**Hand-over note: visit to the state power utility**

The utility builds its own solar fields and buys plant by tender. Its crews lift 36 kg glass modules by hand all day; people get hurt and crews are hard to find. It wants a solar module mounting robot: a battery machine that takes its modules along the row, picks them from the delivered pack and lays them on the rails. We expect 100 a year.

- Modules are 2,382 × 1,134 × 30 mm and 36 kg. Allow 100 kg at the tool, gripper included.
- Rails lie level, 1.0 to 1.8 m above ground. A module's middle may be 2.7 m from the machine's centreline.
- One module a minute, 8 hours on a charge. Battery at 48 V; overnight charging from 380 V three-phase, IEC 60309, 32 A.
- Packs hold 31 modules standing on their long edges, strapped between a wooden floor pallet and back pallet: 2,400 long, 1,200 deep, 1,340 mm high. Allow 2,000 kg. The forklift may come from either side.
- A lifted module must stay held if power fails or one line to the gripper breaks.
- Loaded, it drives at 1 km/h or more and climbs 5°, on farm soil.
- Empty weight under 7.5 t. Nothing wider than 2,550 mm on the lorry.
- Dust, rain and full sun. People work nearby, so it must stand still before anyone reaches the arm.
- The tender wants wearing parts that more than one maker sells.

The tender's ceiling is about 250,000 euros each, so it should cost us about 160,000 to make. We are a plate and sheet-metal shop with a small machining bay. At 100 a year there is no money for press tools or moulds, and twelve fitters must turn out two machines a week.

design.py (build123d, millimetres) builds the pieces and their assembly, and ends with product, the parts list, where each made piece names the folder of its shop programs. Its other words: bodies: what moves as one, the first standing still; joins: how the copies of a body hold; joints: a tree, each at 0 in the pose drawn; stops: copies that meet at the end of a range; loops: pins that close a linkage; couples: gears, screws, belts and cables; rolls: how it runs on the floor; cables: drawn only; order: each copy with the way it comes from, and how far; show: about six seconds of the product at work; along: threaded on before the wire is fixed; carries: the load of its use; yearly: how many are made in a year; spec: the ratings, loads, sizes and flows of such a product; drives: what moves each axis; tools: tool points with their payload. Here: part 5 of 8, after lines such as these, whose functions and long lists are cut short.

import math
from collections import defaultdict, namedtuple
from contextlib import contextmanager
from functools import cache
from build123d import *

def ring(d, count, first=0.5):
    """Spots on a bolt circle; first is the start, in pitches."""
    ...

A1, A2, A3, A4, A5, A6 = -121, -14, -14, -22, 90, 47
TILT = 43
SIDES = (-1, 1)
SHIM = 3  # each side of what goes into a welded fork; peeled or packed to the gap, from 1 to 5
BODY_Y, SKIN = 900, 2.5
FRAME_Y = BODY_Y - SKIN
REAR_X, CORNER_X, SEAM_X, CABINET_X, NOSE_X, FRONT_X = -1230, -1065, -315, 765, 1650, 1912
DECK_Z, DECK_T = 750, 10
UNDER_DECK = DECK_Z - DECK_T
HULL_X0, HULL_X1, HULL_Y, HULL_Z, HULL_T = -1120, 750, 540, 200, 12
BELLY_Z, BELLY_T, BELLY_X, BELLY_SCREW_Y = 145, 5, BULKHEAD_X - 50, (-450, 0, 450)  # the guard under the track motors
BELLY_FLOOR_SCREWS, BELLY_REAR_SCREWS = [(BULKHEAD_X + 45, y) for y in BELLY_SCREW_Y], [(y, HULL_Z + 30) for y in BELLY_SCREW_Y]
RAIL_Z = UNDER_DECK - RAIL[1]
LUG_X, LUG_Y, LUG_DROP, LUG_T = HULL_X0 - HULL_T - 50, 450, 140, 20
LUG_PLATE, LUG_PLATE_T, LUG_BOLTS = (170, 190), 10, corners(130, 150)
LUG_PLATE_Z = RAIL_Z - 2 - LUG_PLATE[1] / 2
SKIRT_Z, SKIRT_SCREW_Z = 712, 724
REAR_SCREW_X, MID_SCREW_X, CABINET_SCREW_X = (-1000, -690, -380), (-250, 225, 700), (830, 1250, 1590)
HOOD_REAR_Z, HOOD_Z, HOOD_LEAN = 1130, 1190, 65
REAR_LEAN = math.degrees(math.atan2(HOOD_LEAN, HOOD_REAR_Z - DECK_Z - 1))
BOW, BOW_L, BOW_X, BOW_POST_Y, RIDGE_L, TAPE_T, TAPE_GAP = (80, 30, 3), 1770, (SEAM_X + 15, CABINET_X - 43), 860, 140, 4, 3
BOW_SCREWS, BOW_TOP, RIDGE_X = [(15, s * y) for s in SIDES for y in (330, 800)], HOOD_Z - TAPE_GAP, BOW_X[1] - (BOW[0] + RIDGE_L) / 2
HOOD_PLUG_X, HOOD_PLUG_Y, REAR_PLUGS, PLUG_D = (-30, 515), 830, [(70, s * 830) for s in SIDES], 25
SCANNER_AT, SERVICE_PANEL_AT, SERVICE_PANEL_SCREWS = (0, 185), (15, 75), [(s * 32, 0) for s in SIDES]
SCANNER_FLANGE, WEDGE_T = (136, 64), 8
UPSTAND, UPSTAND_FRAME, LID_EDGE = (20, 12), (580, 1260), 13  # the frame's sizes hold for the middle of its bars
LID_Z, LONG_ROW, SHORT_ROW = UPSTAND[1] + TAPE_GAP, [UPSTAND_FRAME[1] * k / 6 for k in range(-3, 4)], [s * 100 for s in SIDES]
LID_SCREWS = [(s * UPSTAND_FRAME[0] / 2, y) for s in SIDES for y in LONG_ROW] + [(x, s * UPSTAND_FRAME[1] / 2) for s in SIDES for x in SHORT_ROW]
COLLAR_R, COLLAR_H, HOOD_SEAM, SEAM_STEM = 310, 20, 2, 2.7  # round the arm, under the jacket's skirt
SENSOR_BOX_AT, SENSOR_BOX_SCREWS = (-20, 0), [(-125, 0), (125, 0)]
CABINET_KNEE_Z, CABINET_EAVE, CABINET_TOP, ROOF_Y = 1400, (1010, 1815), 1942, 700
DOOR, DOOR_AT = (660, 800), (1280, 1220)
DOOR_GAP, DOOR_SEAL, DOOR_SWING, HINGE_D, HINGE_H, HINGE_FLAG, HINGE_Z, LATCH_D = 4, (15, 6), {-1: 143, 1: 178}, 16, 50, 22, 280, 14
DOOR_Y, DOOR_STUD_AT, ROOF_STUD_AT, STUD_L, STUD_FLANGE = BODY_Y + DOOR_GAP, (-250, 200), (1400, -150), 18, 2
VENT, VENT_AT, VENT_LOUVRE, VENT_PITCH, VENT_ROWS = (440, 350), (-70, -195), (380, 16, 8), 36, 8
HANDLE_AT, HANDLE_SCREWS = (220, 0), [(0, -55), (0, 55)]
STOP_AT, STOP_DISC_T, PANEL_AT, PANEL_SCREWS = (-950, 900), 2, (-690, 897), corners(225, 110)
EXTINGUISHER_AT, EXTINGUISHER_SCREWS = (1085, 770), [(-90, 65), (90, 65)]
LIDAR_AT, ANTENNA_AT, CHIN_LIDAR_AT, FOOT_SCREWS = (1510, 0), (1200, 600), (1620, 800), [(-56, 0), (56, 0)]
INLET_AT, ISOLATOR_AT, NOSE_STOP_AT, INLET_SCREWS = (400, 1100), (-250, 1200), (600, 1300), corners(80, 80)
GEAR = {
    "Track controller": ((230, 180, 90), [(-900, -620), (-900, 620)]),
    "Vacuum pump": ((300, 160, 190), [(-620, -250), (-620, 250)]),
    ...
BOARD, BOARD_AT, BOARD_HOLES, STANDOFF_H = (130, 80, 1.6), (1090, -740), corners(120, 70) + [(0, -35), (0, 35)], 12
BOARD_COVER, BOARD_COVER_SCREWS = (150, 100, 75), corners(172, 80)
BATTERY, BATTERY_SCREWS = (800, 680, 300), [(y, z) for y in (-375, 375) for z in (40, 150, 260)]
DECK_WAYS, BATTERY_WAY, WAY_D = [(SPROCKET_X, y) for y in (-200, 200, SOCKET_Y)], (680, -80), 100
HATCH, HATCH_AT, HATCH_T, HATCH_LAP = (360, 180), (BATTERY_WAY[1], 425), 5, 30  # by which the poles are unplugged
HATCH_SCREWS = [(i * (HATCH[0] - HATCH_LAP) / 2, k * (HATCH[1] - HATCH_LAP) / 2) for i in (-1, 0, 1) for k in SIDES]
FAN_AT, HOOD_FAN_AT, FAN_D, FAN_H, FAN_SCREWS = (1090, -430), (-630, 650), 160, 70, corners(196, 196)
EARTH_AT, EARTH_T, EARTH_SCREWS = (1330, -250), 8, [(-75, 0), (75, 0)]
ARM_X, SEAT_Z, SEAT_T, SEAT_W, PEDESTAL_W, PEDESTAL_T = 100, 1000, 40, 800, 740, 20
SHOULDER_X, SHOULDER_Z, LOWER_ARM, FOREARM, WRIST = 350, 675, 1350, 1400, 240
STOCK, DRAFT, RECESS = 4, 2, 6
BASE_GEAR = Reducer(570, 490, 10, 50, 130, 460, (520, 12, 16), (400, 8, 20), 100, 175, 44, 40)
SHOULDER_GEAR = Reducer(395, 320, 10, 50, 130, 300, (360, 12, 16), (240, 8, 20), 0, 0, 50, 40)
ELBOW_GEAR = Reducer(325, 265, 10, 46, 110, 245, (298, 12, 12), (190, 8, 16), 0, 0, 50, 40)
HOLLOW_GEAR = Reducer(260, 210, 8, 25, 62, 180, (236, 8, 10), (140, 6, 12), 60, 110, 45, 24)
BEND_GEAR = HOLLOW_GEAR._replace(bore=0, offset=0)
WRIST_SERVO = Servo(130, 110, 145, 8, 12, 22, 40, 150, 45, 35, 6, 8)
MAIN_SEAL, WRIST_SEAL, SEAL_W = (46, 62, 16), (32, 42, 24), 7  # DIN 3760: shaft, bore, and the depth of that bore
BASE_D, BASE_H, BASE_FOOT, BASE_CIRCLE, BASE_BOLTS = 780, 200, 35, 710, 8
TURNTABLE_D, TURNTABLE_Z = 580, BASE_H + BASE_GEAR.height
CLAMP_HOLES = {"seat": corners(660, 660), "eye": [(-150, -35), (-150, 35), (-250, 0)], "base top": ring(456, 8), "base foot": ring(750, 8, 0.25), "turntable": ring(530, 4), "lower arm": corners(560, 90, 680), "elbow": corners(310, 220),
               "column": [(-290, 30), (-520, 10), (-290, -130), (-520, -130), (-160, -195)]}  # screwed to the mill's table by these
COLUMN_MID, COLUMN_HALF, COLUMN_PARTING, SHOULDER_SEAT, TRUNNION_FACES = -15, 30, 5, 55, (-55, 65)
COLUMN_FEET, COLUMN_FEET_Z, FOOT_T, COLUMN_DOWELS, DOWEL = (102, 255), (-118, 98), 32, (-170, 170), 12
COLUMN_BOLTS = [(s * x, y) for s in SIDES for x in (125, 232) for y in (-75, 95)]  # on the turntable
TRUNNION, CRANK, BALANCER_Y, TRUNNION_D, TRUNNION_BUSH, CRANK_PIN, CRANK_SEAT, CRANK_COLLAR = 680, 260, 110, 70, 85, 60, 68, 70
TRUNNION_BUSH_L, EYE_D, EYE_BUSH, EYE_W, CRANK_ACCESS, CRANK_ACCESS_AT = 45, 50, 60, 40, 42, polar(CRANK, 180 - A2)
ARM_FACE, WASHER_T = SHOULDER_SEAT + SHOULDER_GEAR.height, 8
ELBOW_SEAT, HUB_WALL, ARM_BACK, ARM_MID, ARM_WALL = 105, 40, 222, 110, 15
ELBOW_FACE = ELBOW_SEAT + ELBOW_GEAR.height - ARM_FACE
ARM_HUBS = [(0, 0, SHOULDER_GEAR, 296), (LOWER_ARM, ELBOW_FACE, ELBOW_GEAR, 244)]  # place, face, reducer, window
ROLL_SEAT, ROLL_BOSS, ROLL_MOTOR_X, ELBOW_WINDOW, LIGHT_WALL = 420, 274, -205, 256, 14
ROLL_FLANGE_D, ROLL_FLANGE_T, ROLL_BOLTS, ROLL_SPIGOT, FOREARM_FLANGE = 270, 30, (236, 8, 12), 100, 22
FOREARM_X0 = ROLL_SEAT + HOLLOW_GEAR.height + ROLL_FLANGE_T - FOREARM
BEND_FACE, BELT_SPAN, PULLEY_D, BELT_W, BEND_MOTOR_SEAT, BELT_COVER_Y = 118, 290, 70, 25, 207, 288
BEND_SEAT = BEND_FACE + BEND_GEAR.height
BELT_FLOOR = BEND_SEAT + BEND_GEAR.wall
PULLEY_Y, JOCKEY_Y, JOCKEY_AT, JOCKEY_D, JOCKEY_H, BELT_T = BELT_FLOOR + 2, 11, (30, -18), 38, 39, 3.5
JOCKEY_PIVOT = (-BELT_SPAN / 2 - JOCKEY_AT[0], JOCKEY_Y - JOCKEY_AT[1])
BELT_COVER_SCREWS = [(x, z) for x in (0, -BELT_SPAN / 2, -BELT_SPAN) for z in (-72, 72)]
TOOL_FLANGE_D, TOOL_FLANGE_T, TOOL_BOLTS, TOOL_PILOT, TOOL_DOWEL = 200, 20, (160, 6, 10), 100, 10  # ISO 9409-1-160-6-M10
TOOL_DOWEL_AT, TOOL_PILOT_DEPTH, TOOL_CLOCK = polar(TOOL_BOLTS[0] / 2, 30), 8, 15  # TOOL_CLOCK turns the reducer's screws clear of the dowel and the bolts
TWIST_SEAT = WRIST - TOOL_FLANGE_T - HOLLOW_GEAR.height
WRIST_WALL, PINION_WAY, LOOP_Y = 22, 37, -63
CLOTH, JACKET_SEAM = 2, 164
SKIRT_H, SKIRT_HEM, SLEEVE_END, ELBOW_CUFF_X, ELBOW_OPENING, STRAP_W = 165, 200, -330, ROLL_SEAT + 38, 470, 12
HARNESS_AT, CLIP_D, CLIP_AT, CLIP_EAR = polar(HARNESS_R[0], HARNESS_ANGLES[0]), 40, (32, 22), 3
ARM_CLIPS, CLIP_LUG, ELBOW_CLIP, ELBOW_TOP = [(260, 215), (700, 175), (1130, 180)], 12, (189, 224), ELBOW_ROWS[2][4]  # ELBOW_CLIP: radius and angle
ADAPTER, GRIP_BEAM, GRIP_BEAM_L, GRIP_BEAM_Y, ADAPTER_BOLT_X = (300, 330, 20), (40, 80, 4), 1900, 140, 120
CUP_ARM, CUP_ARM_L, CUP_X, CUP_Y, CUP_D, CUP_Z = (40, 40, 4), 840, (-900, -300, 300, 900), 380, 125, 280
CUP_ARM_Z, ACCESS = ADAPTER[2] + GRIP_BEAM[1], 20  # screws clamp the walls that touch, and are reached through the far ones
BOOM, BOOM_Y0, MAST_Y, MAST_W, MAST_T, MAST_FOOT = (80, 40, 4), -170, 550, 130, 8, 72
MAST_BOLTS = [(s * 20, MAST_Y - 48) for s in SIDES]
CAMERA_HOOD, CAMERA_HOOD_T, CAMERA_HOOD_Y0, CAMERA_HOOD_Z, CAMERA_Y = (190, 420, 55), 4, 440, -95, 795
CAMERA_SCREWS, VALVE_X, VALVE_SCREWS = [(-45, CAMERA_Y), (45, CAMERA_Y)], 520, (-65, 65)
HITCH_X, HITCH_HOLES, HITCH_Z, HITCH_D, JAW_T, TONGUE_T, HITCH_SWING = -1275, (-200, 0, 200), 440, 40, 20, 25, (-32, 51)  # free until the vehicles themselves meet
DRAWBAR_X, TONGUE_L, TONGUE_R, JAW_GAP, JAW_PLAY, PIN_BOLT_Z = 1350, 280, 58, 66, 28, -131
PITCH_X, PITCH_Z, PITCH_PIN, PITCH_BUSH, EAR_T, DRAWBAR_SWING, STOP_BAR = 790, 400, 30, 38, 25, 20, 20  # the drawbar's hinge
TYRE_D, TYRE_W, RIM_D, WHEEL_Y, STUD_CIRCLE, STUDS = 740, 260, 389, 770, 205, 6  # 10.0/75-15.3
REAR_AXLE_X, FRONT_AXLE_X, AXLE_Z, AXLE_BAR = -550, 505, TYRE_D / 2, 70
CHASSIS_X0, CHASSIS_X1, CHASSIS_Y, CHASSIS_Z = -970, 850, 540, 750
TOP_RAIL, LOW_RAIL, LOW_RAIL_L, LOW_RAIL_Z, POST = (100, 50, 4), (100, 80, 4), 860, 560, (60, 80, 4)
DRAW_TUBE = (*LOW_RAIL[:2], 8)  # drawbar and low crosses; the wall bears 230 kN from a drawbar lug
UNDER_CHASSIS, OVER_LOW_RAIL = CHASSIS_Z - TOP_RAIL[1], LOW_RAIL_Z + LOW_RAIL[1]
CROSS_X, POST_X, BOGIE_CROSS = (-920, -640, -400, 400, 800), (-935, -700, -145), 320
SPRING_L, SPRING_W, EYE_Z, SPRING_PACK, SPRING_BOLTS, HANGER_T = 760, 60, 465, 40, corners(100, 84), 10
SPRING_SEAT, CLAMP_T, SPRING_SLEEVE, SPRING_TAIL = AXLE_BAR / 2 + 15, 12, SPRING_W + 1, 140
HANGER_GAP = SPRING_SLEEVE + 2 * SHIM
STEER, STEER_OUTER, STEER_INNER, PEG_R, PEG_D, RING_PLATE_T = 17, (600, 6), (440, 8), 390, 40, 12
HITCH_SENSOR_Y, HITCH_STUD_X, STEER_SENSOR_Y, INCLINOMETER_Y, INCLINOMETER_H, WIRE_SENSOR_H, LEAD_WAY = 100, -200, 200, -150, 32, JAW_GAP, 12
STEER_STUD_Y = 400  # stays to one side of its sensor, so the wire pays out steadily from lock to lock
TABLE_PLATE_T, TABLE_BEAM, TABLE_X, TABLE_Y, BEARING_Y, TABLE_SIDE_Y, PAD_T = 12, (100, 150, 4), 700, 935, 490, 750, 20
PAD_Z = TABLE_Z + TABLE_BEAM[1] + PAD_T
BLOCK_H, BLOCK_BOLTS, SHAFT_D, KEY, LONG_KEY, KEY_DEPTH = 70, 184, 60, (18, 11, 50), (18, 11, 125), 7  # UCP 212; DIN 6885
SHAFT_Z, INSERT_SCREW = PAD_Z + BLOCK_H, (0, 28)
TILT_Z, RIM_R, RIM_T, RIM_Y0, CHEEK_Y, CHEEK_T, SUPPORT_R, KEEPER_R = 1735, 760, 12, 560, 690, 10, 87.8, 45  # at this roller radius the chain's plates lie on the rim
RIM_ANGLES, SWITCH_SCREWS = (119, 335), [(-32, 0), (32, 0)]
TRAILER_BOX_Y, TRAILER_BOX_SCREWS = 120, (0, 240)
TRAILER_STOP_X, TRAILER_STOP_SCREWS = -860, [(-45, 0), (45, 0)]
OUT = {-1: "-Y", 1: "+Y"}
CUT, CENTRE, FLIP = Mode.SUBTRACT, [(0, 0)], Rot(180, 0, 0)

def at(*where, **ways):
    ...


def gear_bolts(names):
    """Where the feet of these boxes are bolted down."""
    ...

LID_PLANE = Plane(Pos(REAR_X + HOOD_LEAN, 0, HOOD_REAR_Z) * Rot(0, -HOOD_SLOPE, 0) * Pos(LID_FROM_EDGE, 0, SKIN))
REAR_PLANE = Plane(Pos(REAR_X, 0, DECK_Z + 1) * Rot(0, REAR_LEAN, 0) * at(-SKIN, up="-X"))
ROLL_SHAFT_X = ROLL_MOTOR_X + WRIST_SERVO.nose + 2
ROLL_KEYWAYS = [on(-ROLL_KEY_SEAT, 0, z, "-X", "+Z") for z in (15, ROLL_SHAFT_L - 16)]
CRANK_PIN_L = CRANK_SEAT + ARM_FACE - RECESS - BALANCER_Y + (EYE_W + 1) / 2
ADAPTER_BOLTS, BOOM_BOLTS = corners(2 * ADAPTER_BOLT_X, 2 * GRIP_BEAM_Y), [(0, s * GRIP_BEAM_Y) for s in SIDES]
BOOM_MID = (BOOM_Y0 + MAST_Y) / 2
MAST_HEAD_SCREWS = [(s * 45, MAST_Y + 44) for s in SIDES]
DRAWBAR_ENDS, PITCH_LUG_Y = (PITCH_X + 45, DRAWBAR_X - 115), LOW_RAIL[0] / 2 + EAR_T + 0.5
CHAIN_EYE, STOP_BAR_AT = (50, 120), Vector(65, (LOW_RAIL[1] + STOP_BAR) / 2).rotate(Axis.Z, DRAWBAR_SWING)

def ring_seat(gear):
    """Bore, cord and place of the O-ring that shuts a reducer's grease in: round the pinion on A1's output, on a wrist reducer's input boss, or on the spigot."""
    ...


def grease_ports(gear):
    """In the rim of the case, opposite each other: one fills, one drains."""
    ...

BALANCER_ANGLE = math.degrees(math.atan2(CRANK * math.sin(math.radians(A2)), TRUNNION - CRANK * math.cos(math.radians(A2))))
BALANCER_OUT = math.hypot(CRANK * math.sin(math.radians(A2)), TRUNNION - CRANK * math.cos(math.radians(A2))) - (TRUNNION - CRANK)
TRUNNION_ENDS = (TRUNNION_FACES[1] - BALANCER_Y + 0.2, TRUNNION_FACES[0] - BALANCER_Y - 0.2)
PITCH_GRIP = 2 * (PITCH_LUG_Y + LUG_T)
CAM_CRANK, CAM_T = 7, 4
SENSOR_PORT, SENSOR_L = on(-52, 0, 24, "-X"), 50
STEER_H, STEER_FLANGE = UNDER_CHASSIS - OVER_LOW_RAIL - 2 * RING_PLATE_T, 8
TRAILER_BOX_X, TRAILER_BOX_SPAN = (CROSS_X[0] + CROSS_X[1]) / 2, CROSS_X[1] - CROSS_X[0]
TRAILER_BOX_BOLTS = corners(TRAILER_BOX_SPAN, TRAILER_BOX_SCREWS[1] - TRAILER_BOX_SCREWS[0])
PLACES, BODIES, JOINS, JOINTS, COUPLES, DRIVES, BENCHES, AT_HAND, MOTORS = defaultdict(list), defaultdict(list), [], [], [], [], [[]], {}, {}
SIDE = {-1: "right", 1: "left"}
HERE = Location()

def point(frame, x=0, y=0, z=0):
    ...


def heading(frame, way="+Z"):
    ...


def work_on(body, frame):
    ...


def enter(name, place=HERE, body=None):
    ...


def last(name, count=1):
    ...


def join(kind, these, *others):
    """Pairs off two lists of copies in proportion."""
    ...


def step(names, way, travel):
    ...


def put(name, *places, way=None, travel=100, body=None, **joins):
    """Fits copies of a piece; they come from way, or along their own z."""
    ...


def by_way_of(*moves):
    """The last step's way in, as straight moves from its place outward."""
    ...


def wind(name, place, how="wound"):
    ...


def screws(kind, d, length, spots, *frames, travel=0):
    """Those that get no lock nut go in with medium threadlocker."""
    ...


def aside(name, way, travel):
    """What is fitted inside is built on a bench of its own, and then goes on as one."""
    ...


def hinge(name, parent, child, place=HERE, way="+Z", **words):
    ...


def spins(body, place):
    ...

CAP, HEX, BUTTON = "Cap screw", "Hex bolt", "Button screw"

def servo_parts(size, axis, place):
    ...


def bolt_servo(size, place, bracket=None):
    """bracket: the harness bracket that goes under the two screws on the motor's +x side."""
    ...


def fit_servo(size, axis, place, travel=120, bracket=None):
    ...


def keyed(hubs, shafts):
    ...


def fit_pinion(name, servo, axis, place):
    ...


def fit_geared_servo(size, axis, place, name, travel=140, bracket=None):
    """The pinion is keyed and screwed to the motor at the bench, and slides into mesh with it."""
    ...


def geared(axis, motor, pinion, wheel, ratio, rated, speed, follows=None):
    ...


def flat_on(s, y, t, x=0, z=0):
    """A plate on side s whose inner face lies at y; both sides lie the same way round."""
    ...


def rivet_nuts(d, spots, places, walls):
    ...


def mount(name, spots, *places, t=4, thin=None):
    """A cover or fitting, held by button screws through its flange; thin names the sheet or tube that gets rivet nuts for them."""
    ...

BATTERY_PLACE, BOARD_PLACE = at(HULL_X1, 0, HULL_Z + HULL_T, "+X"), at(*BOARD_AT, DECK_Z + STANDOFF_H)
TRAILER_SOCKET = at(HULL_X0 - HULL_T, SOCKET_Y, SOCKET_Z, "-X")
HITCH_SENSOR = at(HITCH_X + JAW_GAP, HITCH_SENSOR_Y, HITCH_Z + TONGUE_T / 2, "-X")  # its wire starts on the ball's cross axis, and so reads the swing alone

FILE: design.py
def fit_electrics():
    put("Battery", BATTERY_PLACE, travel=2000)
    screws(CAP, 10, 20, BATTERY_SCREWS, BATTERY_PLACE * Pos(0, 0, 6))
    for name, (_, spots) in GEAR.items():
        put(name, *[at(*spot, DECK_Z) for spot in spots], travel=300)
        if name == "Vacuum tank":
            by_way_of((0, 0, 20), (200, 0, 0), (0, 0, 450))
        screws(CAP, 8, 12, gear_bolts([name]), at(z=DECK_Z + 3))
    mount("Filter fan", FAN_SCREWS, at(*FAN_AT, DECK_Z), at(*HOOD_FAN_AT, DECK_Z))
    mount("Earth bar", EARTH_SCREWS, at(*EARTH_AT, DECK_Z), t=EARTH_T)
    put("Deck grommet", *[at(*spot, UNDER_DECK) for spot in DECK_WAYS[:2]])
    put("Trailer grommet", at(*DECK_WAYS[2], UNDER_DECK))
    put("Battery grommet", at(*BATTERY_WAY, UNDER_DECK))
    put("Hatch seal", BATTERY_PLACE * at(*HATCH_AT), glue=last("Hull front"))
    mount("Pole hatch", HATCH_SCREWS, BATTERY_PLACE * at(*HATCH_AT, TAPE_GAP), t=HATCH_T)
    mount("Trailer socket", INLET_SCREWS, TRAILER_SOCKET)
    put("Lead grommet", HITCH_SENSOR * at(z=HITCH_X + JAW_GAP - HULL_X0), way="+X", travel=30)
    mount("Wire sensor", SWITCH_SCREWS, HITCH_SENSOR)
    put("Board spacer", *[BOARD_PLACE * Pos(*spot, -STANDOFF_H) for spot in BOARD_HOLES])
    put("Interface board", BOARD_PLACE)
    screws(CAP, 3, 6, BOARD_HOLES, BOARD_PLACE * Pos(0, 0, BOARD[2]))
    mount("Board cover", BOARD_COVER_SCREWS, at(*BOARD_AT, DECK_Z))
    put("Belly guard", way="-Z", travel=120)
    screws(CAP, 10, 20, BELLY_FLOOR_SCREWS, at(z=HULL_Z - BELLY_T, up="-Z"))
    screws(CAP, 10, 20, BELLY_REAR_SCREWS, at(HULL_X0 - HULL_T - BELLY_T, up="-X"))
    mount("Chin lidar", FOOT_SCREWS, *[at(CHIN_LIDAR_AT[0], s * CHIN_LIDAR_AT[1], UNDER_DECK, "-Z") for s in SIDES])


ROOF_STUD = at(*ROOF_STUD_AT, CABINET_TOP, "-Z")
DOOR_STUDS = {s: at(DOOR_AT[0] + DOOR_STUD_AT[0], s * DOOR_Y, DOOR_AT[1] + DOOR_STUD_AT[1], OUT[-s]) for s in SIDES}
SIDE_STOPS = {s: at(STOP_AT[0], s * (BODY_Y + STOP_DISC_T), STOP_AT[1], OUT[s]) for s in SIDES}
NOSE_STOPS = {s: at(FRONT_X + SKIN + STOP_DISC_T, s * NOSE_STOP_AT[0], NOSE_STOP_AT[1], "+X") for s in SIDES}
SCANNER = Pos(*point(REAR_PLANE.location, *SCANNER_AT)) * at(-WEDGE_T, up="-X")
LID_TOP = LID_PLANE.location * at(z=LID_Z + SKIN)


def fit_stop(place):
    put("Stop button disc", place * at(z=-STOP_DISC_T))
    put("Stop button", place)
    put("Stop button nut", place * at(z=-STOP_DISC_T - SKIN, up="-Z"))


def lug_stud(place, metal, lug="Earth lug"):
    """Welded on and masked before the coat, so that the lug lies on bare steel."""
    put("Weld stud", place, travel=20, weld=metal)
    put(lug, place * at(z=STUD_FLANGE), travel=20)
    put("Lock nut M6", place * at(z=STUD_FLANGE + 2), travel=20)


def on_studs(name, spots, place, metal):
    studs = [place * at(*spot, -STUD_FLANGE) for spot in spots]
    put("Weld stud", *studs, travel=20, weld=metal)
    put(name, place, travel=30)
    put("Lock nut M6", *[stud * at(z=STUD_FLANGE + 4) for stud in studs], travel=20)


def fit_door(s):
    door, latch, wall = f"{SIDE[s]} door", f"{SIDE[s]} latch", last(f"{SIDE[s].title()} cabinet side")
    on_door = lambda x, z, out=SKIN: at(DOOR_AT[0] + x, s * (DOOR_Y + out), DOOR_AT[1] + z, OUT[s])
    knuckles = [at(DOOR_AT[0] - DOOR[0] / 2 - HINGE_FLAG, s * (BODY_Y + HINGE_D / 2), DOOR_AT[1] + i * HINGE_Z) for i in SIDES]
    bottle = at(EXTINGUISHER_AT[0], -DOOR_Y - SKIN - STUD_FLANGE - 57, EXTINGUISHER_AT[1])
    studs = [bottle * at(x, STUD_FLANGE + 57, z, "-Y") for x, z in EXTINGUISHER_SCREWS]
    put("Hinge pin", *[place * Rot(0, 0, -90 * s) for place in knuckles], way=OUT[s], weld=wall)
    put("Door seal", on_door(0, 0, -DOOR_GAP), glue=wall)
    hinge(door, "crawler", door, knuckles[0], "+Z" if s > 0 else "-Z", range=[0, DOOR_SWING[s]], after={latch: 90}, lifts_off=True)
    hinge(latch, door, latch, on_door(*HANDLE_AT), range=[0, 90])
    work_on(door, HERE)
    with aside(door, OUT[s], 100):
        sheet = put("Cabinet door", flat_on(s, DOOR_Y, SKIN, *DOOR_AT))
        put("Door vent", on_door(*VENT_AT), weld=sheet)
        put("Hinge socket", *knuckles, way="-X", weld=sheet)
        if s < 0:
            put("Weld stud", *studs, weld=sheet)
        lug_stud(DOOR_STUDS[s], sheet)
        put("Filter mat", on_door(*VENT_AT, 0) * FLIP, glue=sheet)
        rivet_nuts(6, HANDLE_SCREWS, [on_door(*HANDLE_AT)], sheet)
        JOINTS[-1]["holds_by"] = step([enter("Handle plate", on_door(*HANDLE_AT)), enter("Door handle", on_door(*HANDLE_AT), latch)], OUT[s], 40)
        screws(BUTTON, 6, 16, HANDLE_SCREWS, on_door(*HANDLE_AT, SKIN + 4))
        work_on(latch, at(DOOR_AT[0] + HANDLE_AT[0], s * (FRAME_Y - CAM_CRANK), DOOR_AT[1] + HANDLE_AT[1], OUT[-s], "+X"))
        put("Latch cam", travel=20)
        put("Washer M6", at(z=CAM_T), travel=20)
        screws(BUTTON, 6, 16, CENTRE, at(z=CAM_T + 1.6))
    by_way_of((0, 0, 32), (-12, 0, 0), (0, 100 * s, 0))
    work_on(door, HERE)
    if s < 0:
        with aside("extinguisher", "-Y", 100):
            join("clamp", put("Extinguisher holder", bottle), step([enter("Extinguisher", bottle), enter("Extinguisher valve", bottle)], "+Z", 320)[:1])
        put("Lock nut M6", *[place * at(z=STUD_FLANGE + 4) for place in studs], travel=20)
    work_on("crawler", HERE)


def fit_body():
    work_on("crawler", HERE)
    for s, rail, sill in zip(SIDES, last("Deck rail", 2), last("Cabinet sill", 2)):
        for wall, row in ((rail, REAR_SCREW_X + MID_SCREW_X), (sill, CABINET_SCREW_X)):
            rivet_nuts(6, CENTRE, [at(x, s * FRAME_Y, SKIRT_SCREW_Z, OUT[s]) for x in row], [wall])
    bows = last("Hood bow", 2)
    rivet_nuts(6, BOW_SCREWS, [at(x, 0, BOW_TOP) for x in BOW_X], bows)
    put("Bow tape", *[at(x, 0, BOW_TOP) for x in BOW_X], glue=bows)
    put("Ridge tape", at(RIDGE_X, 0, BOW_TOP), glue=last("Hood ridge"))
    for s in SIDES:
        with aside(f"{SIDE[s]} middle hood", "+Z", 100):
            put("Hood collar", at(ARM_X, 0, HOOD_Z + SKIN + COLLAR_H / 2) * Rot(0, 0, 90 - 90 * s), weld=put(f"{SIDE[s].title()} middle hood"))
        by_way_of((0, 0, 3), (0, s * BODY_Y, 0))
    screws(BUTTON, 6, 16, BOW_SCREWS, *[at(x, 0, HOOD_Z + SKIN) for x in BOW_X])
    for name, turn in (("Rear seam seal", 180), ("Front seam seal", 0)):
        put(name, at(ARM_X, 0, HOOD_Z + SKIN) * Rot(0, 0, turn) * at(COLLAR_R + SKIN), glue=last("Left middle hood"))
    put("Hood plug", *[at(x, s * HOOD_PLUG_Y, HOOD_Z + SKIN) for x in HOOD_PLUG_X for s in SIDES])
    with aside("rear hood", "+Z", 520):
        top, bars = put("Hood top"), LID_PLANE.location * at(z=UPSTAND[1] / 2)
        put("Long upstand", *[bars * at(s * UPSTAND_FRAME[0] / 2, along="+Y") for s in SIDES], weld=top)
        put("Short upstand", *[bars * at(y=s * UPSTAND_FRAME[1] / 2) for s in SIDES], weld=top)
        put("Hood plug", *[LID_PLANE.location * Pos(*spot) for spot in REAR_PLUGS])
        for s in SIDES:
            put(f"{SIDE[s].title()} hood side", way=OUT[s], weld=top)
            fit_stop(SIDE_STOPS[s])
        grip = 2 * WEDGE_T + SKIN / math.cos(math.radians(REAR_LEAN))
        put("Scanner wedge", SCANNER * Rot(0, 180, 0), way="-X")
        put("Gap scanner", SCANNER)
        put("Scanner wedge", SCANNER * at(z=-grip, along="-X"), way="+X")
        through_bolts(6, 35, grip + 4, FOOT_SCREWS, SCANNER * at(z=4), BUTTON)
    with aside("cabinet", "+Z", 800):
        roof = put("Cabinet roof")
        back = put("Cabinet back", way="-X", weld=roof)
        lug_stud(ROOF_STUD, roof)
        for s in SIDES:
            put(f"{SIDE[s].title()} cabinet side", way=OUT[s], travel=250, weld=roof + back)
            fit_stop(NOSE_STOPS[s])
    for s in SIDES:
        screws(BUTTON, 6, 16, CENTRE, *[at(x, s * BODY_Y, SKIRT_SCREW_Z, OUT[s]) for x in REAR_SCREW_X + MID_SCREW_X + CABINET_SCREW_X])
        fit_door(s)
    mount("Control panel", PANEL_SCREWS, at(PANEL_AT[0], -BODY_Y, PANEL_AT[1], "-Y"), thin=last("Right hood side"))
    put("Lid seal", LID_PLANE.location * at(z=UPSTAND[1]), glue=last("Long upstand", 2) + last("Short upstand", 2))
    put("Service lid", LID_TOP * at(z=-SKIN))
    screws(BUTTON, 6, 16, LID_SCREWS, LID_TOP)
    mount("Service panel", SERVICE_PANEL_SCREWS, REAR_PLANE.location * Pos(*SERVICE_PANEL_AT), thin=top)
    mount("Radio box", SENSOR_BOX_SCREWS, LID_TOP * Pos(*SENSOR_BOX_AT), thin=last("Service lid"))
    for name, spot in (("Roof lidar", LIDAR_AT), ("Antenna", ANTENNA_AT)):
        mount(name, FOOT_SCREWS, at(*spot, CABINET_TOP + SKIN), thin=roof)
    for name, spot in (("Charging inlet", INLET_AT), ("Main switch", ISOLATOR_AT)):
        mount(name, INLET_SCREWS, at(FRONT_X + SKIN, *spot, "+X"), thin=roof)
    for s in SIDES:
        bracket = at(HULL_X0 - HULL_T, s * LUG_Y, LUG_PLATE_Z, "-X")
        with aside(f"{SIDE[s]} tow bracket", "-X", 200):
            put("Tow lug", at(LUG_X, s * LUG_Y + LUG_T / 2, RAIL_Z, "-Y"), way="-X", weld=put("Lug plate", bracket))
        screws(HEX, 12, 25, LUG_BOLTS, bracket * at(z=LUG_PLATE_T))
        eye, hook = at(LUG_X, s * LUG_Y, RAIL_Z - LUG_DROP, "+X" if s > 0 else "-X"), f"{SIDE[s]} hook"
        hinge(hook, "crawler", hook, eye, "+X", slack=True)
        put("Safety hook", eye, way="-Z", body=hook)
        put("Shackle pin", eye * at(34, up="+X"), body=hook)


BASE = at(ARM_X, 0, SEAT_Z)
TURRET = BASE * Rot(0, 0, A1)
COLUMN = TURRET * at(SHOULDER_X, 0, SHOULDER_Z, "-Y")
BALANCER = COLUMN * Pos(-TRUNNION, 0, BALANCER_Y) * Rot(0, 0, BALANCER_ANGLE)
LOWER = COLUMN * Rot(0, 0, 90 - A2) * Pos(0, 0, ARM_FACE)
ELBOW = LOWER * Pos(LOWER_ARM, 0, -ARM_FACE) * Rot(0, 0, -90 - A3)
FORE = ELBOW * Pos(FOREARM, 0, 0) * Rot(A4 - 90, 0, 0)
HAND = FORE * Rot(0, A5, 0)
TOOL = HAND * Rot(A6, 0, 0) * at(WRIST, up="+X")
COLUMN_CLIPS = [at(*CLAMP_HOLES["column"][k], COLUMN_MID + COLUMN_HALF, along="+Y") for k in (2, 0)]
LOWER_CLIPS = [at(*spot, ARM_MID + CLIP_LUG) for spot in ARM_CLIPS]
ELBOW_CLIPS = [Rot(0, 0, ELBOW_CLIP[1]) * at(ELBOW_CLIP[0], 0, ELBOW_TOP, along="-Y")]


def fit_reducer(name, gear, place, output, *pinion, length):
    """output: the body that the reducer turns, and its place; pinion: name, place and body of an input shaft that comes built in."""
    body, turned_place = output
    parts = [enter(f"{name} reducer case", place), enter(f"{name} reducer output", AT_HAND["frame"].inverse() * turned_place, body)] + ([enter(*pinion)] if pinion else [])
    carrier, carrier_body = (AT_HAND["frame"].inverse() * turned_place, body) if gear is BASE_GEAR else (place, None)
    rings = [] if pinion else [enter(f"{name} O-ring", carrier * ring_seat(gear)[2], carrier_body)]
    step(parts + rings, heading(AT_HAND["frame"] * place), 120)
    screws(CAP, gear.case_bolts[2], length, ring(*gear.case_bolts[:2]), place * Pos(0, 0, gear.flange))
    for fitting, port in zip(("Grease nipple", "Drain plug"), grease_ports(gear)):
        put(fitting, place * port, travel=12)
    return parts


def fit_main_seal(motor, housing):
    """Under the motor's pilot; it runs on the pinion's hub."""
    put("Main shaft seal", motor * at(z=SEAL_W - MAIN_SEAL[2], up="-Z"), way=tuple(heading(AT_HAND["frame"] * motor)), press=last(housing))


def fit_wrist_seal(reducer, housing):
    """Under the reducer's input boss; it runs on the pinion's hub."""
    put("Wrist shaft seal", reducer * at(HOLLOW_GEAR.offset, 0, -WRIST_SEAL[2]), press=last(housing))


def bolt_output(gear, length, place):
    screws(CAP, gear.out_bolts[2], length, ring(*gear.out_bolts[:2]), place)


def fit_clips(places):
    put("Harness clip", *places, travel=50)
    screws(CAP, 8, 20, CENTRE, *[place * at(z=CLIP_EAR) for place in places])


STRAPS = {"Skirt": TURNTABLE_D, "Shoulder": SHOULDER_GEAR.pilot, "Arm": CRANK_COLLAR, "Elbow": HOLLOW_GEAR.pilot, "Sleeve": ROLL_FLANGE_D}


def strap_on(name, place, cloth, piece):
    """A band that is sewn to the jacket and drawn tight round a piece of the arm."""
    band = wind(f"{name} strap", place, "tied")
    join("sew", band, cloth)
    join("tie", band, last(piece))


def fit_arm_base():
    work_on("crawler", BASE)
    put("Arm base")
    by_way_of((0, 0, 20), (40, 0, 0), (0, 0, 300))
    screws(HEX, 24, 70, ring(BASE_CIRCLE, BASE_BOLTS), at(z=BASE_FOOT))


def fit_turret():
    top = TURNTABLE_Z + BASE_GEAR.wall
    seat_a1, seat_a2 = at(0, BASE_GEAR.offset, top), at(z=SHOULDER_SEAT - SHOULDER_GEAR.wall, up="-Z")
    work_on("crawler", BASE)
    hinge("A1", "crawler", "turret", range=[-180 - A1, 180 - A1])
    _, output = fit_reducer("Base", BASE_GEAR, at(z=BASE_H), ("turret", TURRET * at(z=BASE_H)), length=80)
    work_on("turret", TURRET)
    skirt = put("Jacket skirt", at(z=SKIRT_HEM), travel=200)
    cuff = put("Skirt cuff", at(z=SKIRT_HEM + SKIRT_H), sew=skirt)
    put("Turntable", at(z=TURNTABLE_Z))
    bolt_output(BASE_GEAR, 55, at(z=top - 21))
    with aside("column", "+Z", 100):
        column = put("Column", TURRET.inverse() * COLUMN)
        put("Column dowel", *[at(x, -COLUMN_MID, top + 20, "-Z") for x in COLUMN_DOWELS], press=column)
        for place in [TURRET.inverse() * COLUMN * clip for clip in COLUMN_CLIPS]:
            put("Harness clip", place)
            through_bolts(8, 40, CLIP_EAR + 25, CENTRE, place * at(z=CLIP_EAR), CAP)
    screws(CAP, 20, 70, COLUMN_BOLTS, at(z=top + FOOT_T))
    strap_on("Skirt", at(z=SKIRT_HEM + SKIRT_H - STRAP_W), cuff, "Turntable")
    fit_main_seal(seat_a1, "Turntable")
    motor, pinion = fit_geared_servo("Main", "A1", seat_a1, "Base")
    geared("A1", motor, pinion, output, 220, 5800, 100)
    work_on("turret", COLUMN)
    hinge("A2", "turret", "lower arm", way="-Z", range=[-50 - A2, 85 - A2])
    _, output = fit_reducer("Shoulder", SHOULDER_GEAR, at(z=SHOULDER_SEAT), ("lower arm", LOWER * at(z=-SHOULDER_GEAR.height)), length=80)
    fit_main_seal(seat_a2, "Column")
    motor, pinion = fit_geared_servo("Main", "A2", seat_a2, "Shoulder")
    geared("A2", motor, pinion, output, 260, 6860, 90)
    for z, way in ((TRUNNION_FACES[0], "-Z"), (TRUNNION_FACES[1] - TRUNNION_BUSH_L, "+Z")):
        put("Trunnion bush", at(-TRUNNION, 0, z), way=way, press=column)
    work_on("balancer", BALANCER)
    hinge("balancer swing", "turret", "balancer")
    JOINTS.append({"name": "balancer stroke", "type": "slide", "on": "balancer", "moves": "balancer rod", "at": point(BALANCER), "axis": heading(BALANCER, "+X")})
    with aside("balancer", "+Z", 260):
        step([enter("Balancer cylinder"), enter("Balancer rod", at(BALANCER_OUT), "balancer rod")], "+Z", 260)
        put("Eye bush", at(BALANCER_OUT + TRUNNION - CRANK, 0, -EYE_W / 2), body="balancer rod", press=last("Balancer rod"))
    put("Trunnion washer", at(z=TRUNNION_ENDS[1], up="-Z"))
    screws(HEX, 16, 40, CENTRE, at(z=TRUNNION_ENDS[1] - WASHER_T, up="-Z"))
    work_on("turret", COLUMN)
    strap_on("Shoulder", TURRET_SEAM, put("Turret gusset", TURRET_SEAM, way="+Z"), "Shoulder reducer case")


TURRET_SEAM, ARM_SEAM, ELBOW_SEAM = at(z=JACKET_SEAM, up="-Z", along="-X"), at(z=JACKET_SEAM + 2 * CLOTH + 3 - ARM_FACE), at(z=JACKET_SEAM, up="-Z")

def fit_lower_arm():
    work_on("lower arm", LOWER)
    with aside("lower arm", "+Z", 140):
        put("Crank pin", at(0, CRANK, CRANK_SEAT - RECESS, "-Z"), press=put("Lower arm"))
        strap_on("Arm", ARM_SEAM * at(0, CRANK, -CLOTH - STRAP_W), put("Arm gusset", ARM_SEAM, way="-Z", travel=120), "Crank pin")
    bolt_output(SHOULDER_GEAR, 70, at(z=HUB_WALL))
    pin_end = at(0, CRANK, CRANK_SEAT - RECESS - CRANK_PIN_L, "-Z")
    put("Crank washer", pin_end, way="-X", travel=90)
    screws(HEX, 16, 40, CENTRE, pin_end * at(z=WASHER_T), travel=180)
    fit_clips(LOWER_CLIPS)


def fit_elbow():
    seat_a3, seat_a4 = at(z=ELBOW_SEAT - ELBOW_GEAR.wall, up="-Z"), at(ROLL_MOTOR_X, -HOLLOW_GEAR.offset, up="-X")
    on_roll_shaft = lambda x, up="-X": at(x, -HOLLOW_GEAR.offset, up=up)
    work_on("elbow", ELBOW)
    hinge("A3", "lower arm", "elbow", way="-Z", range=[-90 - 125 - A3, -90 + 125 - A3])
    hinge("A4", "elbow", "forearm", way="+X", range=[-350 - A4, 350 - A4])  # the bare arm's; with the gripper's hoses in, A4 and A6 are set to half a turn each way
    with aside("elbow", "-Z", 100):
        put("Elbow housing")
        _, output = fit_reducer("Elbow", ELBOW_GEAR, at(z=ELBOW_SEAT), ("lower arm", LOWER * at(LOWER_ARM, 0, ELBOW_SEAT - ARM_FACE)), length=70)
        fit_main_seal(seat_a3, "Elbow housing")
        motor, pinion = fit_geared_servo("Main", "A3", seat_a3, "Elbow", 320)
        geared("A3", motor, pinion, output, 220, 5000, 100)
        fit_clips(ELBOW_CLIPS)
        put("Elbow gusset", ELBOW_SEAM, way="+Z")
        wall = ROLL_SEAT - HOLLOW_GEAR.wall
        with aside("roll drive", "-X", 640):
            shaft = put("Roll shaft", on_roll_shaft(ROLL_SHAFT_X, "+X"), body="A4 rotor")
            # The inner ring is pressed on; the outer ring floats in its bore, as shaft and housing grow unequally.
            join("press", step([enter("Roll bearing inner ring", on_roll_shaft(wall, "+X"), "A4 rotor"), enter("Roll bearing outer ring", on_roll_shaft(wall, "+X"))], "+X", 60)[:1], shaft)
            put("Roll key", *[on_roll_shaft(ROLL_SHAFT_X, "+X") * plane.location for plane in ROLL_KEYWAYS], body="A4 rotor")
            coupling = put("Shaft coupling", on_roll_shaft(ROLL_SHAFT_X + 30), body="A4 rotor")
            keyed(coupling, shaft)
            motor = step(servo_parts("Wrist", "A4", seat_a4), "-X", 60)
            keyed(coupling, motor[1:2])
            pinion = fit_pinion("Wrist", WRIST_SERVO, "A4", on_roll_shaft(wall))  # leads the bearing into its bore, in view from the open front
        bolt_servo("Wrist", seat_a4)
        nose = at(ROLL_SEAT, up="+X", along="-Y")
        fit_wrist_seal(nose, "Elbow housing")
        _, output = fit_reducer("Wrist", HOLLOW_GEAR, nose, ("forearm", FORE * at(ROLL_SEAT - FOREARM, up="+X")), length=45)
        geared("A4", motor, pinion, output, 170, 1290, 130)
        strap_on("Elbow", at(ELBOW_CUFF_X + CLOTH, up="+X"), put("Elbow cuff", ELBOW_SEAM * at(ELBOW_CUFF_X, up="+X")), "Wrist reducer case")
    work_on("lower arm", LOWER)
    bolt_output(ELBOW_GEAR, 70, at(LOWER_ARM, 0, ELBOW_FACE + HUB_WALL))
    for name, (x, _, _, window) in zip(("Shoulder cover", "Elbow cover"), ARM_HUBS):
        mount(name, ring(window + 34, 6), at(x, 0, ARM_BACK), t=SKIN)


def fit_wrist():
    gear, seat_a5, seat_a6 = at(y=-BEND_SEAT, up="+Y"), at(-BELT_SPAN, -BEND_MOTOR_SEAT, up="+Y", along="+X"), at(TWIST_SEAT - HOLLOW_GEAR.wall, HOLLOW_GEAR.offset, up="-X")
    work_on("forearm", FORE)
    hinge("A5", "forearm", "wrist", way="+Y", range=[-120 - A5, 120 - A5])
    put("Roll flange", at(FOREARM_X0 - ROLL_FLANGE_T, up="+X"))
    bolt_output(HOLLOW_GEAR, 40, at(FOREARM_X0 - 13, up="+X"))
    strap_on("Sleeve", at(FOREARM_X0 - CLOTH, up="-X"), put("Sleeve cuff", at(FOREARM_X0 - CLOTH, up="+X")), "Roll flange")
    put("Forearm", way="+X")
    for spot in ring(*ROLL_BOLTS[:2]):
        screws(CAP, ROLL_BOLTS[2], 50, [spot], at(FOREARM_X0 + FOREARM_FLANGE, up="+X"))
    _, output, pinion = fit_reducer("Bend", BEND_GEAR, gear, ("wrist", HAND * gear), "Bend input shaft", gear, spins("A5 input", gear), length=45)
    motor = fit_servo("Wrist", "A5", seat_a5, bracket="Forearm")
    pulleys = [put("Pulley", at(x, -PULLEY_Y - BELT_W - 4, up="+Y", along=key), way="-Y", body=body, clamp=[shaft])[0]
               for x, key, body, shaft in ((-BELT_SPAN, "+X", "A5 rotor", motor[1]), (0, "-X", "A5 input", pinion))]
    geared("A5", motor, pinion, output, 170, 1290, 125, "A5 input")
    COUPLES.append({"follows": "A5 rotor", "drive": "A5 input", "between": pulleys, "belt": wind("Timing belt", at(y=-PULLEY_Y - 2, up="-Y"))[0]})
    jockey = at(y=-BELT_FLOOR, up="-Y") * at(*JOCKEY_PIVOT)  # swung against the belt's back, and clamped by its screw
    step([enter("Jockey arm", jockey), enter("Jockey pulley", jockey * at(*JOCKEY_AT), spins("jockey", jockey * at(*JOCKEY_AT)))], "-Y", 100)
    screws(CAP, 8, 50, CENTRE, jockey * at(z=JOCKEY_H), travel=100)
    mount("Belt cover", BELT_COVER_SCREWS, at(y=-BELT_COVER_Y, up="-Y"), t=SKIN)
    work_on("wrist", HAND)
    hinge("A6", "wrist", "gripper", way="+X", range=[-350 - A6, 350 - A6])
    put("Wrist housing", way="+Y")
    bolt_output(BEND_GEAR, 45, at(y=WRIST_WALL - BEND_FACE, up="+Y"))
    fit_wrist_seal(at(TWIST_SEAT, up="+X"), "Wrist housing")
    _, output = fit_reducer("Wrist", HOLLOW_GEAR, at(TWIST_SEAT, up="+X"), ("gripper", TOOL * at(z=TWIST_SEAT - WRIST) * Rot(0, 0, TOOL_CLOCK)), length=45)
    motor, pinion = fit_geared_servo("Wrist", "A6", seat_a6, "Wrist", bracket="Wrist")
    geared("A6", motor, pinion, output, 120, 700, 200)
    work_on("gripper", TOOL)
    put("Tool flange", at(z=-TOOL_FLANGE_T))
    bolt_output(HOLLOW_GEAR, 30, at(z=-13) * Rot(0, 0, TOOL_CLOCK))


def fit_jacket():
    for body, frame, name, seam in (("turret", COLUMN, "Turret", TURRET_SEAM), ("lower arm", LOWER, "Arm", ARM_SEAM), ("elbow", ELBOW, "Elbow", ELBOW_SEAM)):
        work_on(body, frame)
        fastener = wind(f"{name} zip", seam, "tied")
        join("sew", fastener, last(f"{name} gusset"), put(f"{name} jacket", seam, travel=520))
    work_on("forearm", FORE)
    put("Lower sleeve", FLIP, travel=200, sew=put("Upper sleeve", travel=200, sew=last("Sleeve cuff")) + last("Sleeve cuff"))
    join("sew", last("Elbow jacket"), last("Elbow cuff"))


def through_bolts(d, length, grip, spots, place, kind=HEX, travel=0):
    screws(kind, d, length, spots, place, travel=travel)
    for spot in spots:
        put(f"Lock nut M{d}", place * at(*spot, -grip, "-Z"), travel=travel or length - grip + 5)


VALVES = [Rot(0, 0, turn) * at(VALVE_X, GRIP_BEAM_Y, CUP_ARM_Z) for turn in (0, 180)]
CUPS = [(x, s * CUP_Y) for x in CUP_X for s in SIDES]


def fit_gripper():
    work_on("gripper", TOOL)
    middle, face = CUP_ARM_Z + CUP_ARM[1] / 2, CUP_ARM_Z + CUP_ARM[1]
    put("Tool dowel", at(*TOOL_DOWEL_AT, -15), press=last("Tool flange"))
    put("Spigot ring", at(z=-TOOL_PILOT_DEPTH))
    put("Flange adapter")
    screws(CAP, TOOL_BOLTS[2], 35, ring(*TOOL_BOLTS[:2], 0), at(z=ADAPTER[2]))
    put("Gripper beam", *[Rot(0, 0, turn) * at(0, GRIP_BEAM_Y, CUP_ARM_Z - GRIP_BEAM[1] / 2) for turn in (0, 180)])
    screws(CAP, 8, 20, ADAPTER_BOLTS, at(z=ADAPTER[2] + GRIP_BEAM[2]), travel=105)
    put("Cup arm", *[at(x, 0, middle, along="+Y") for x in CUP_X])
    put("Camera boom", at(0, BOOM_MID, middle, along="+Y"))
    inside = at(z=CUP_ARM_Z + CUP_ARM[2])
    through_bolts(8, 20, CUP_ARM[2] + GRIP_BEAM[2], [(x, s * GRIP_BEAM_Y) for x in CUP_X for s in SIDES] + BOOM_BOLTS, inside, CAP, 105)
    put("Camera mast", at(0, MAST_Y, CUP_ARM_Z), way="-Z")
    through_bolts(8, 25, BOOM[2] + MAST_T, MAST_BOLTS, inside, CAP, 60)
    put("Camera hood", at(0, CAMERA_HOOD_Y0, CAMERA_HOOD_Z), way="-Z")
    through_bolts(8, 25, MAST_T + CAMERA_HOOD_T, MAST_HEAD_SCREWS, at(z=CAMERA_HOOD_Z + MAST_T))
    put("Camera", at(0, CAMERA_Y, CAMERA_HOOD_Z))
    screws(BUTTON, 6, 12, CAMERA_SCREWS, at(z=CAMERA_HOOD_Z - CAMERA_HOOD_T, up="-Z", along="-X"))
    mount("Vacuum valve", [(x, 0) for x in VALVE_SCREWS], *VALVES, thin=last("Gripper beam", 2))
    put("Vacuum sensor", *[valve * SENSOR_PORT.location for valve in VALVES], travel=20)
    for spot in CUPS:
        step([enter("Cup stem", at(*spot, face)), enter("Suction cup", at(*spot, CUP_Z))], "+Z", 100)
    put("Lock nut M16", *[at(*spot, CUP_ARM_Z, "-Z") for spot in CUPS])


TRAILER = at(HITCH_X - DRAWBAR_X, HITCH_HOLES[0])
CRADLE = TRAILER * at(z=TILT_Z) * Rot(0, -TILT, 0)
HITCH = at(DRAWBAR_X, 0, HITCH_Z + TONGUE_T / 2)
TRAILER_STOP = at(TRAILER_STOP_X, CHASSIS_Y + TOP_RAIL[0] / 2, CHASSIS_Z - TOP_RAIL[1] / 2, "+Y")
CHASSIS_STUD = at(CROSS_X[1], -100, UNDER_CHASSIS, "-Z")
LOW_CROSS = at(CHASSIS_X0 + LOW_RAIL_L - DRAW_TUBE[0] / 2, 0, LOW_RAIL_Z + DRAW_TUBE[1] / 2)
STEER_SENSOR = LOW_CROSS * at(DRAW_TUBE[0] / 2 + STUD_FLANGE, STEER_SENSOR_Y, up="+X")
INCLINOMETER = LOW_CROSS * at(-DRAW_TUBE[0] / 2 - STUD_FLANGE, INCLINOMETER_Y, up="-X")
STEER_STUD = at(FRONT_AXLE_X - BOGIE_CROSS - DRAW_TUBE[0] / 2, STEER_STUD_Y, LOW_RAIL_Z + DRAW_TUBE[1] / 2, "-X")
HITCH_STUD = HITCH * at(HITCH_STUD_X, TONGUE_R, up="+Y", along="+Z")


def fit_axle(end, x, rails):
    half, lead = HANGER_GAP / 2, SPRING_L / 2
    for name, eye in (("Spring hanger", x + lead), ("Slotted hanger", x - lead)):
        put(name, *[Pos(0, s * CHASSIS_Y, 0) * flat_on(i, half, HANGER_T, eye, EYE_Z) for s in SIDES for i in SIDES], way="-Z", weld=rails)
    wheels = [(f"{end} {SIDE[s]} wheel", at(x, s * WHEEL_Y, AXLE_Z, OUT[s])) for s in SIDES]
    seats = [at(x, s * CHASSIS_Y, AXLE_Z + SPRING_SEAT) for s in SIDES]
    with aside(f"{end} axle", "-Z", 150):
        step([enter("Axle", at(x, 0, AXLE_Z)), *[enter("Wheel hub", place, spins(name, place)) for name, place in wheels]], "+Z", 100)
        put("Leaf spring", *seats)
        put("Spring clamp", *[place * at(z=SPRING_PACK) for place in seats])
        screws(HEX, 12, 65, SPRING_BOLTS, *[place * at(z=SPRING_PACK + CLAMP_T) for place in seats])
    for s in SIDES:
        put("Shim 16", *[Pos(0, s * CHASSIS_Y, 0) * flat_on(i, SPRING_SLEEVE / 2, SHIM, x + k * lead, EYE_Z) for i in SIDES for k in SIDES], way="-Z", travel=70)
        through_bolts(16, 110, 2 * (half + HANGER_T), [(-lead, 0), (lead, 0)], at(x, s * (CHASSIS_Y + half + HANGER_T), EYE_Z, OUT[s]))  # the front one clamps its bush; the rear one is left free to slide
    for s, (name, place) in zip(SIDES, wheels):
        step([enter("Wheel rim", place, name), enter("Tyre", place, name)], OUT[s], 300)
        put("Wheel nut", *[place * at(*spot, 45) for spot in ring(STUD_CIRCLE, STUDS)], body=name)


def build_running_gear():
    low, top = LOW_RAIL_Z + LOW_RAIL[1] / 2, CHASSIS_Z - TOP_RAIL[1] / 2
    rails = put("Low rail", *[at(FRONT_AXLE_X, s * CHASSIS_Y, low) for s in SIDES])
    crosses = put("Low cross", *[at(FRONT_AXLE_X + s * BOGIE_CROSS, 0, low, along="+Y") for s in SIDES])
    join("weld", crosses, rails, rails[::-1])
    put("Bogie plate", at(FRONT_AXLE_X, 0, OVER_LOW_RAIL), weld=crosses)
    lug_stud(STEER_STUD, crosses[:1], "Wire eye")
    lugs = put("Drawbar lug", *[flat_on(s, PITCH_LUG_Y, LUG_T, PITCH_X, PITCH_Z) for s in SIDES], way="-Z", weld=crosses[1:])
    join("weld", put("Stop bar", *[at(PITCH_X + STOP_BAR_AT.X, 0, PITCH_Z + s * STOP_BAR_AT.Y, along="+Y") for s in SIDES], way="+X"), lugs, lugs[::-1])
    work_on("drawbar", TRAILER)
    hinge("drawbar pitch", "drawbar", "bogie", at(PITCH_X, 0, PITCH_Z), "+Y", range=[-DRAWBAR_SWING, DRAWBAR_SWING])
    with aside("drawbar", "+X", 200):
        bar = put("Drawbar", at(sum(DRAWBAR_ENDS) / 2, 0, PITCH_Z))
        eye = put("Towing eye", at(DRAWBAR_X, 0, HITCH_Z), weld=bar)
        lug_stud(HITCH_STUD, eye, "Wire eye")
        for s in SIDES:
            place = at(PITCH_X, s * LOW_RAIL[0] / 2, PITCH_Z, OUT[s], "+X")
            put("Drawbar bush", place, press=put("Drawbar ear", place, weld=bar))
        join("press", step([enter("Hitch race", HITCH), enter("Hitch ball", HITCH, "crawler")], "+Z", 70)[:1], eye)
    work_on("bogie", TRAILER)
    put("Drawbar bolt", at(PITCH_X, -PITCH_GRIP / 2, PITCH_Z, "-Y"), travel=240)
    put("Lock nut M24", at(PITCH_X, PITCH_GRIP / 2, PITCH_Z, "+Y"), travel=50)
    fit_axle("front", FRONT_AXLE_X, rails)
    pivot = at(FRONT_AXLE_X, 0, OVER_LOW_RAIL + RING_PLATE_T)
    hinge("steering", "bogie", "chassis", pivot, range=[-STEER, STEER])
    step([enter("Lower steering ring", pivot), enter("Upper steering ring", pivot, "chassis")], "+Z", 100)
    screws(HEX, 12, 20, ring(*STEER_OUTER), pivot * at(z=STEER_FLANGE))
    work_on("chassis", TRAILER)
    with aside("chassis", "+Z", 100):
        tops = put("Top rail", *[at((CHASSIS_X0 + CHASSIS_X1) / 2, s * CHASSIS_Y, top) for s in SIDES])
        join("weld", put("Cross rail", *[at(x, 0, top, along="+Y") for x in CROSS_X]), tops[:1], tops[1:])
        rungs = last("Cross rail", len(CROSS_X))
        put("Slew plate", at(z=CHASSIS_Z), weld=tops + rungs[2:4])
        put("Chassis lug", at(CROSS_X[1] + LUG_T / 2, 0, CHASSIS_Z, "-X"), way="+Z", weld=rungs[1:2])
        put("Steering peg", at(FRONT_AXLE_X, PEG_R, OVER_LOW_RAIL), way="-Z", weld=put("Steering plate", at(FRONT_AXLE_X, 0, UNDER_CHASSIS - RING_PLATE_T), way="-Z", weld=tops))
        posts = put("Post", *[at(x, s * CHASSIS_Y, (UNDER_CHASSIS + OVER_LOW_RAIL) / 2, "+Y", "+Z") for s in SIDES for x in POST_X], way="-Z", weld=tops)
        rails = put("Low rail", *[at(CHASSIS_X0 + LOW_RAIL_L / 2, s * CHASSIS_Y, low) for s in SIDES], way="-Z", weld=posts)
        cross = put("Low cross", LOW_CROSS * at(along="+Y"), way="-Z", weld=rails)
        put("Tail arch", at(CHASSIS_X0, 0, LOW_RAIL_Z, "-X"), weld=tops + rails)
        lug_stud(CHASSIS_STUD, rungs[1:2])
        on_studs("Wire sensor", SWITCH_SCREWS, STEER_SENSOR, cross)
        on_studs("Inclinometer", FOOT_SCREWS, INCLINOMETER, cross)
        mount("Trailer stop", TRAILER_STOP_SCREWS, TRAILER_STOP, thin=tops[1:])
        box = at(TRAILER_BOX_X, TRAILER_BOX_Y, UNDER_CHASSIS)
        rivet_nuts(8, TRAILER_BOX_BOLTS, [box * FLIP], rungs[:2])
        put("Trailer box", box, way="-Z", travel=200)
        screws(CAP, 8, 20, TRAILER_BOX_BOLTS, box * at(z=-3, up="-Z"))
        mount("Beacon", FOOT_SCREWS, box)
        fit_axle("rear", REAR_AXLE_X, rails)
    screws(HEX, 12, 20, ring(*STEER_INNER), pivot * at(z=STEER_H - 8, up="-Z"))


def pillow_block(x, s, body, way):
    place = at(x, s * BEARING_Y, SHAFT_Z)
    step([enter("Pillow block", place, "table"), enter("Bearing insert", place, body)], way, 720)
    put("Set screw", place * at(*INSERT_SCREW, SHAFT_D / 2 + 8), body=body)


def bolt_block(x, s):
    feet = [(x + i * BLOCK_BOLTS / 2, s * BEARING_Y) for i in SIDES]
    for name, z in (("Washer M16", 25), (f"{HEX} M16x45", 28)):
        put(name, *[at(*spot, PAD_Z + z) for spot in feet], travel=50)
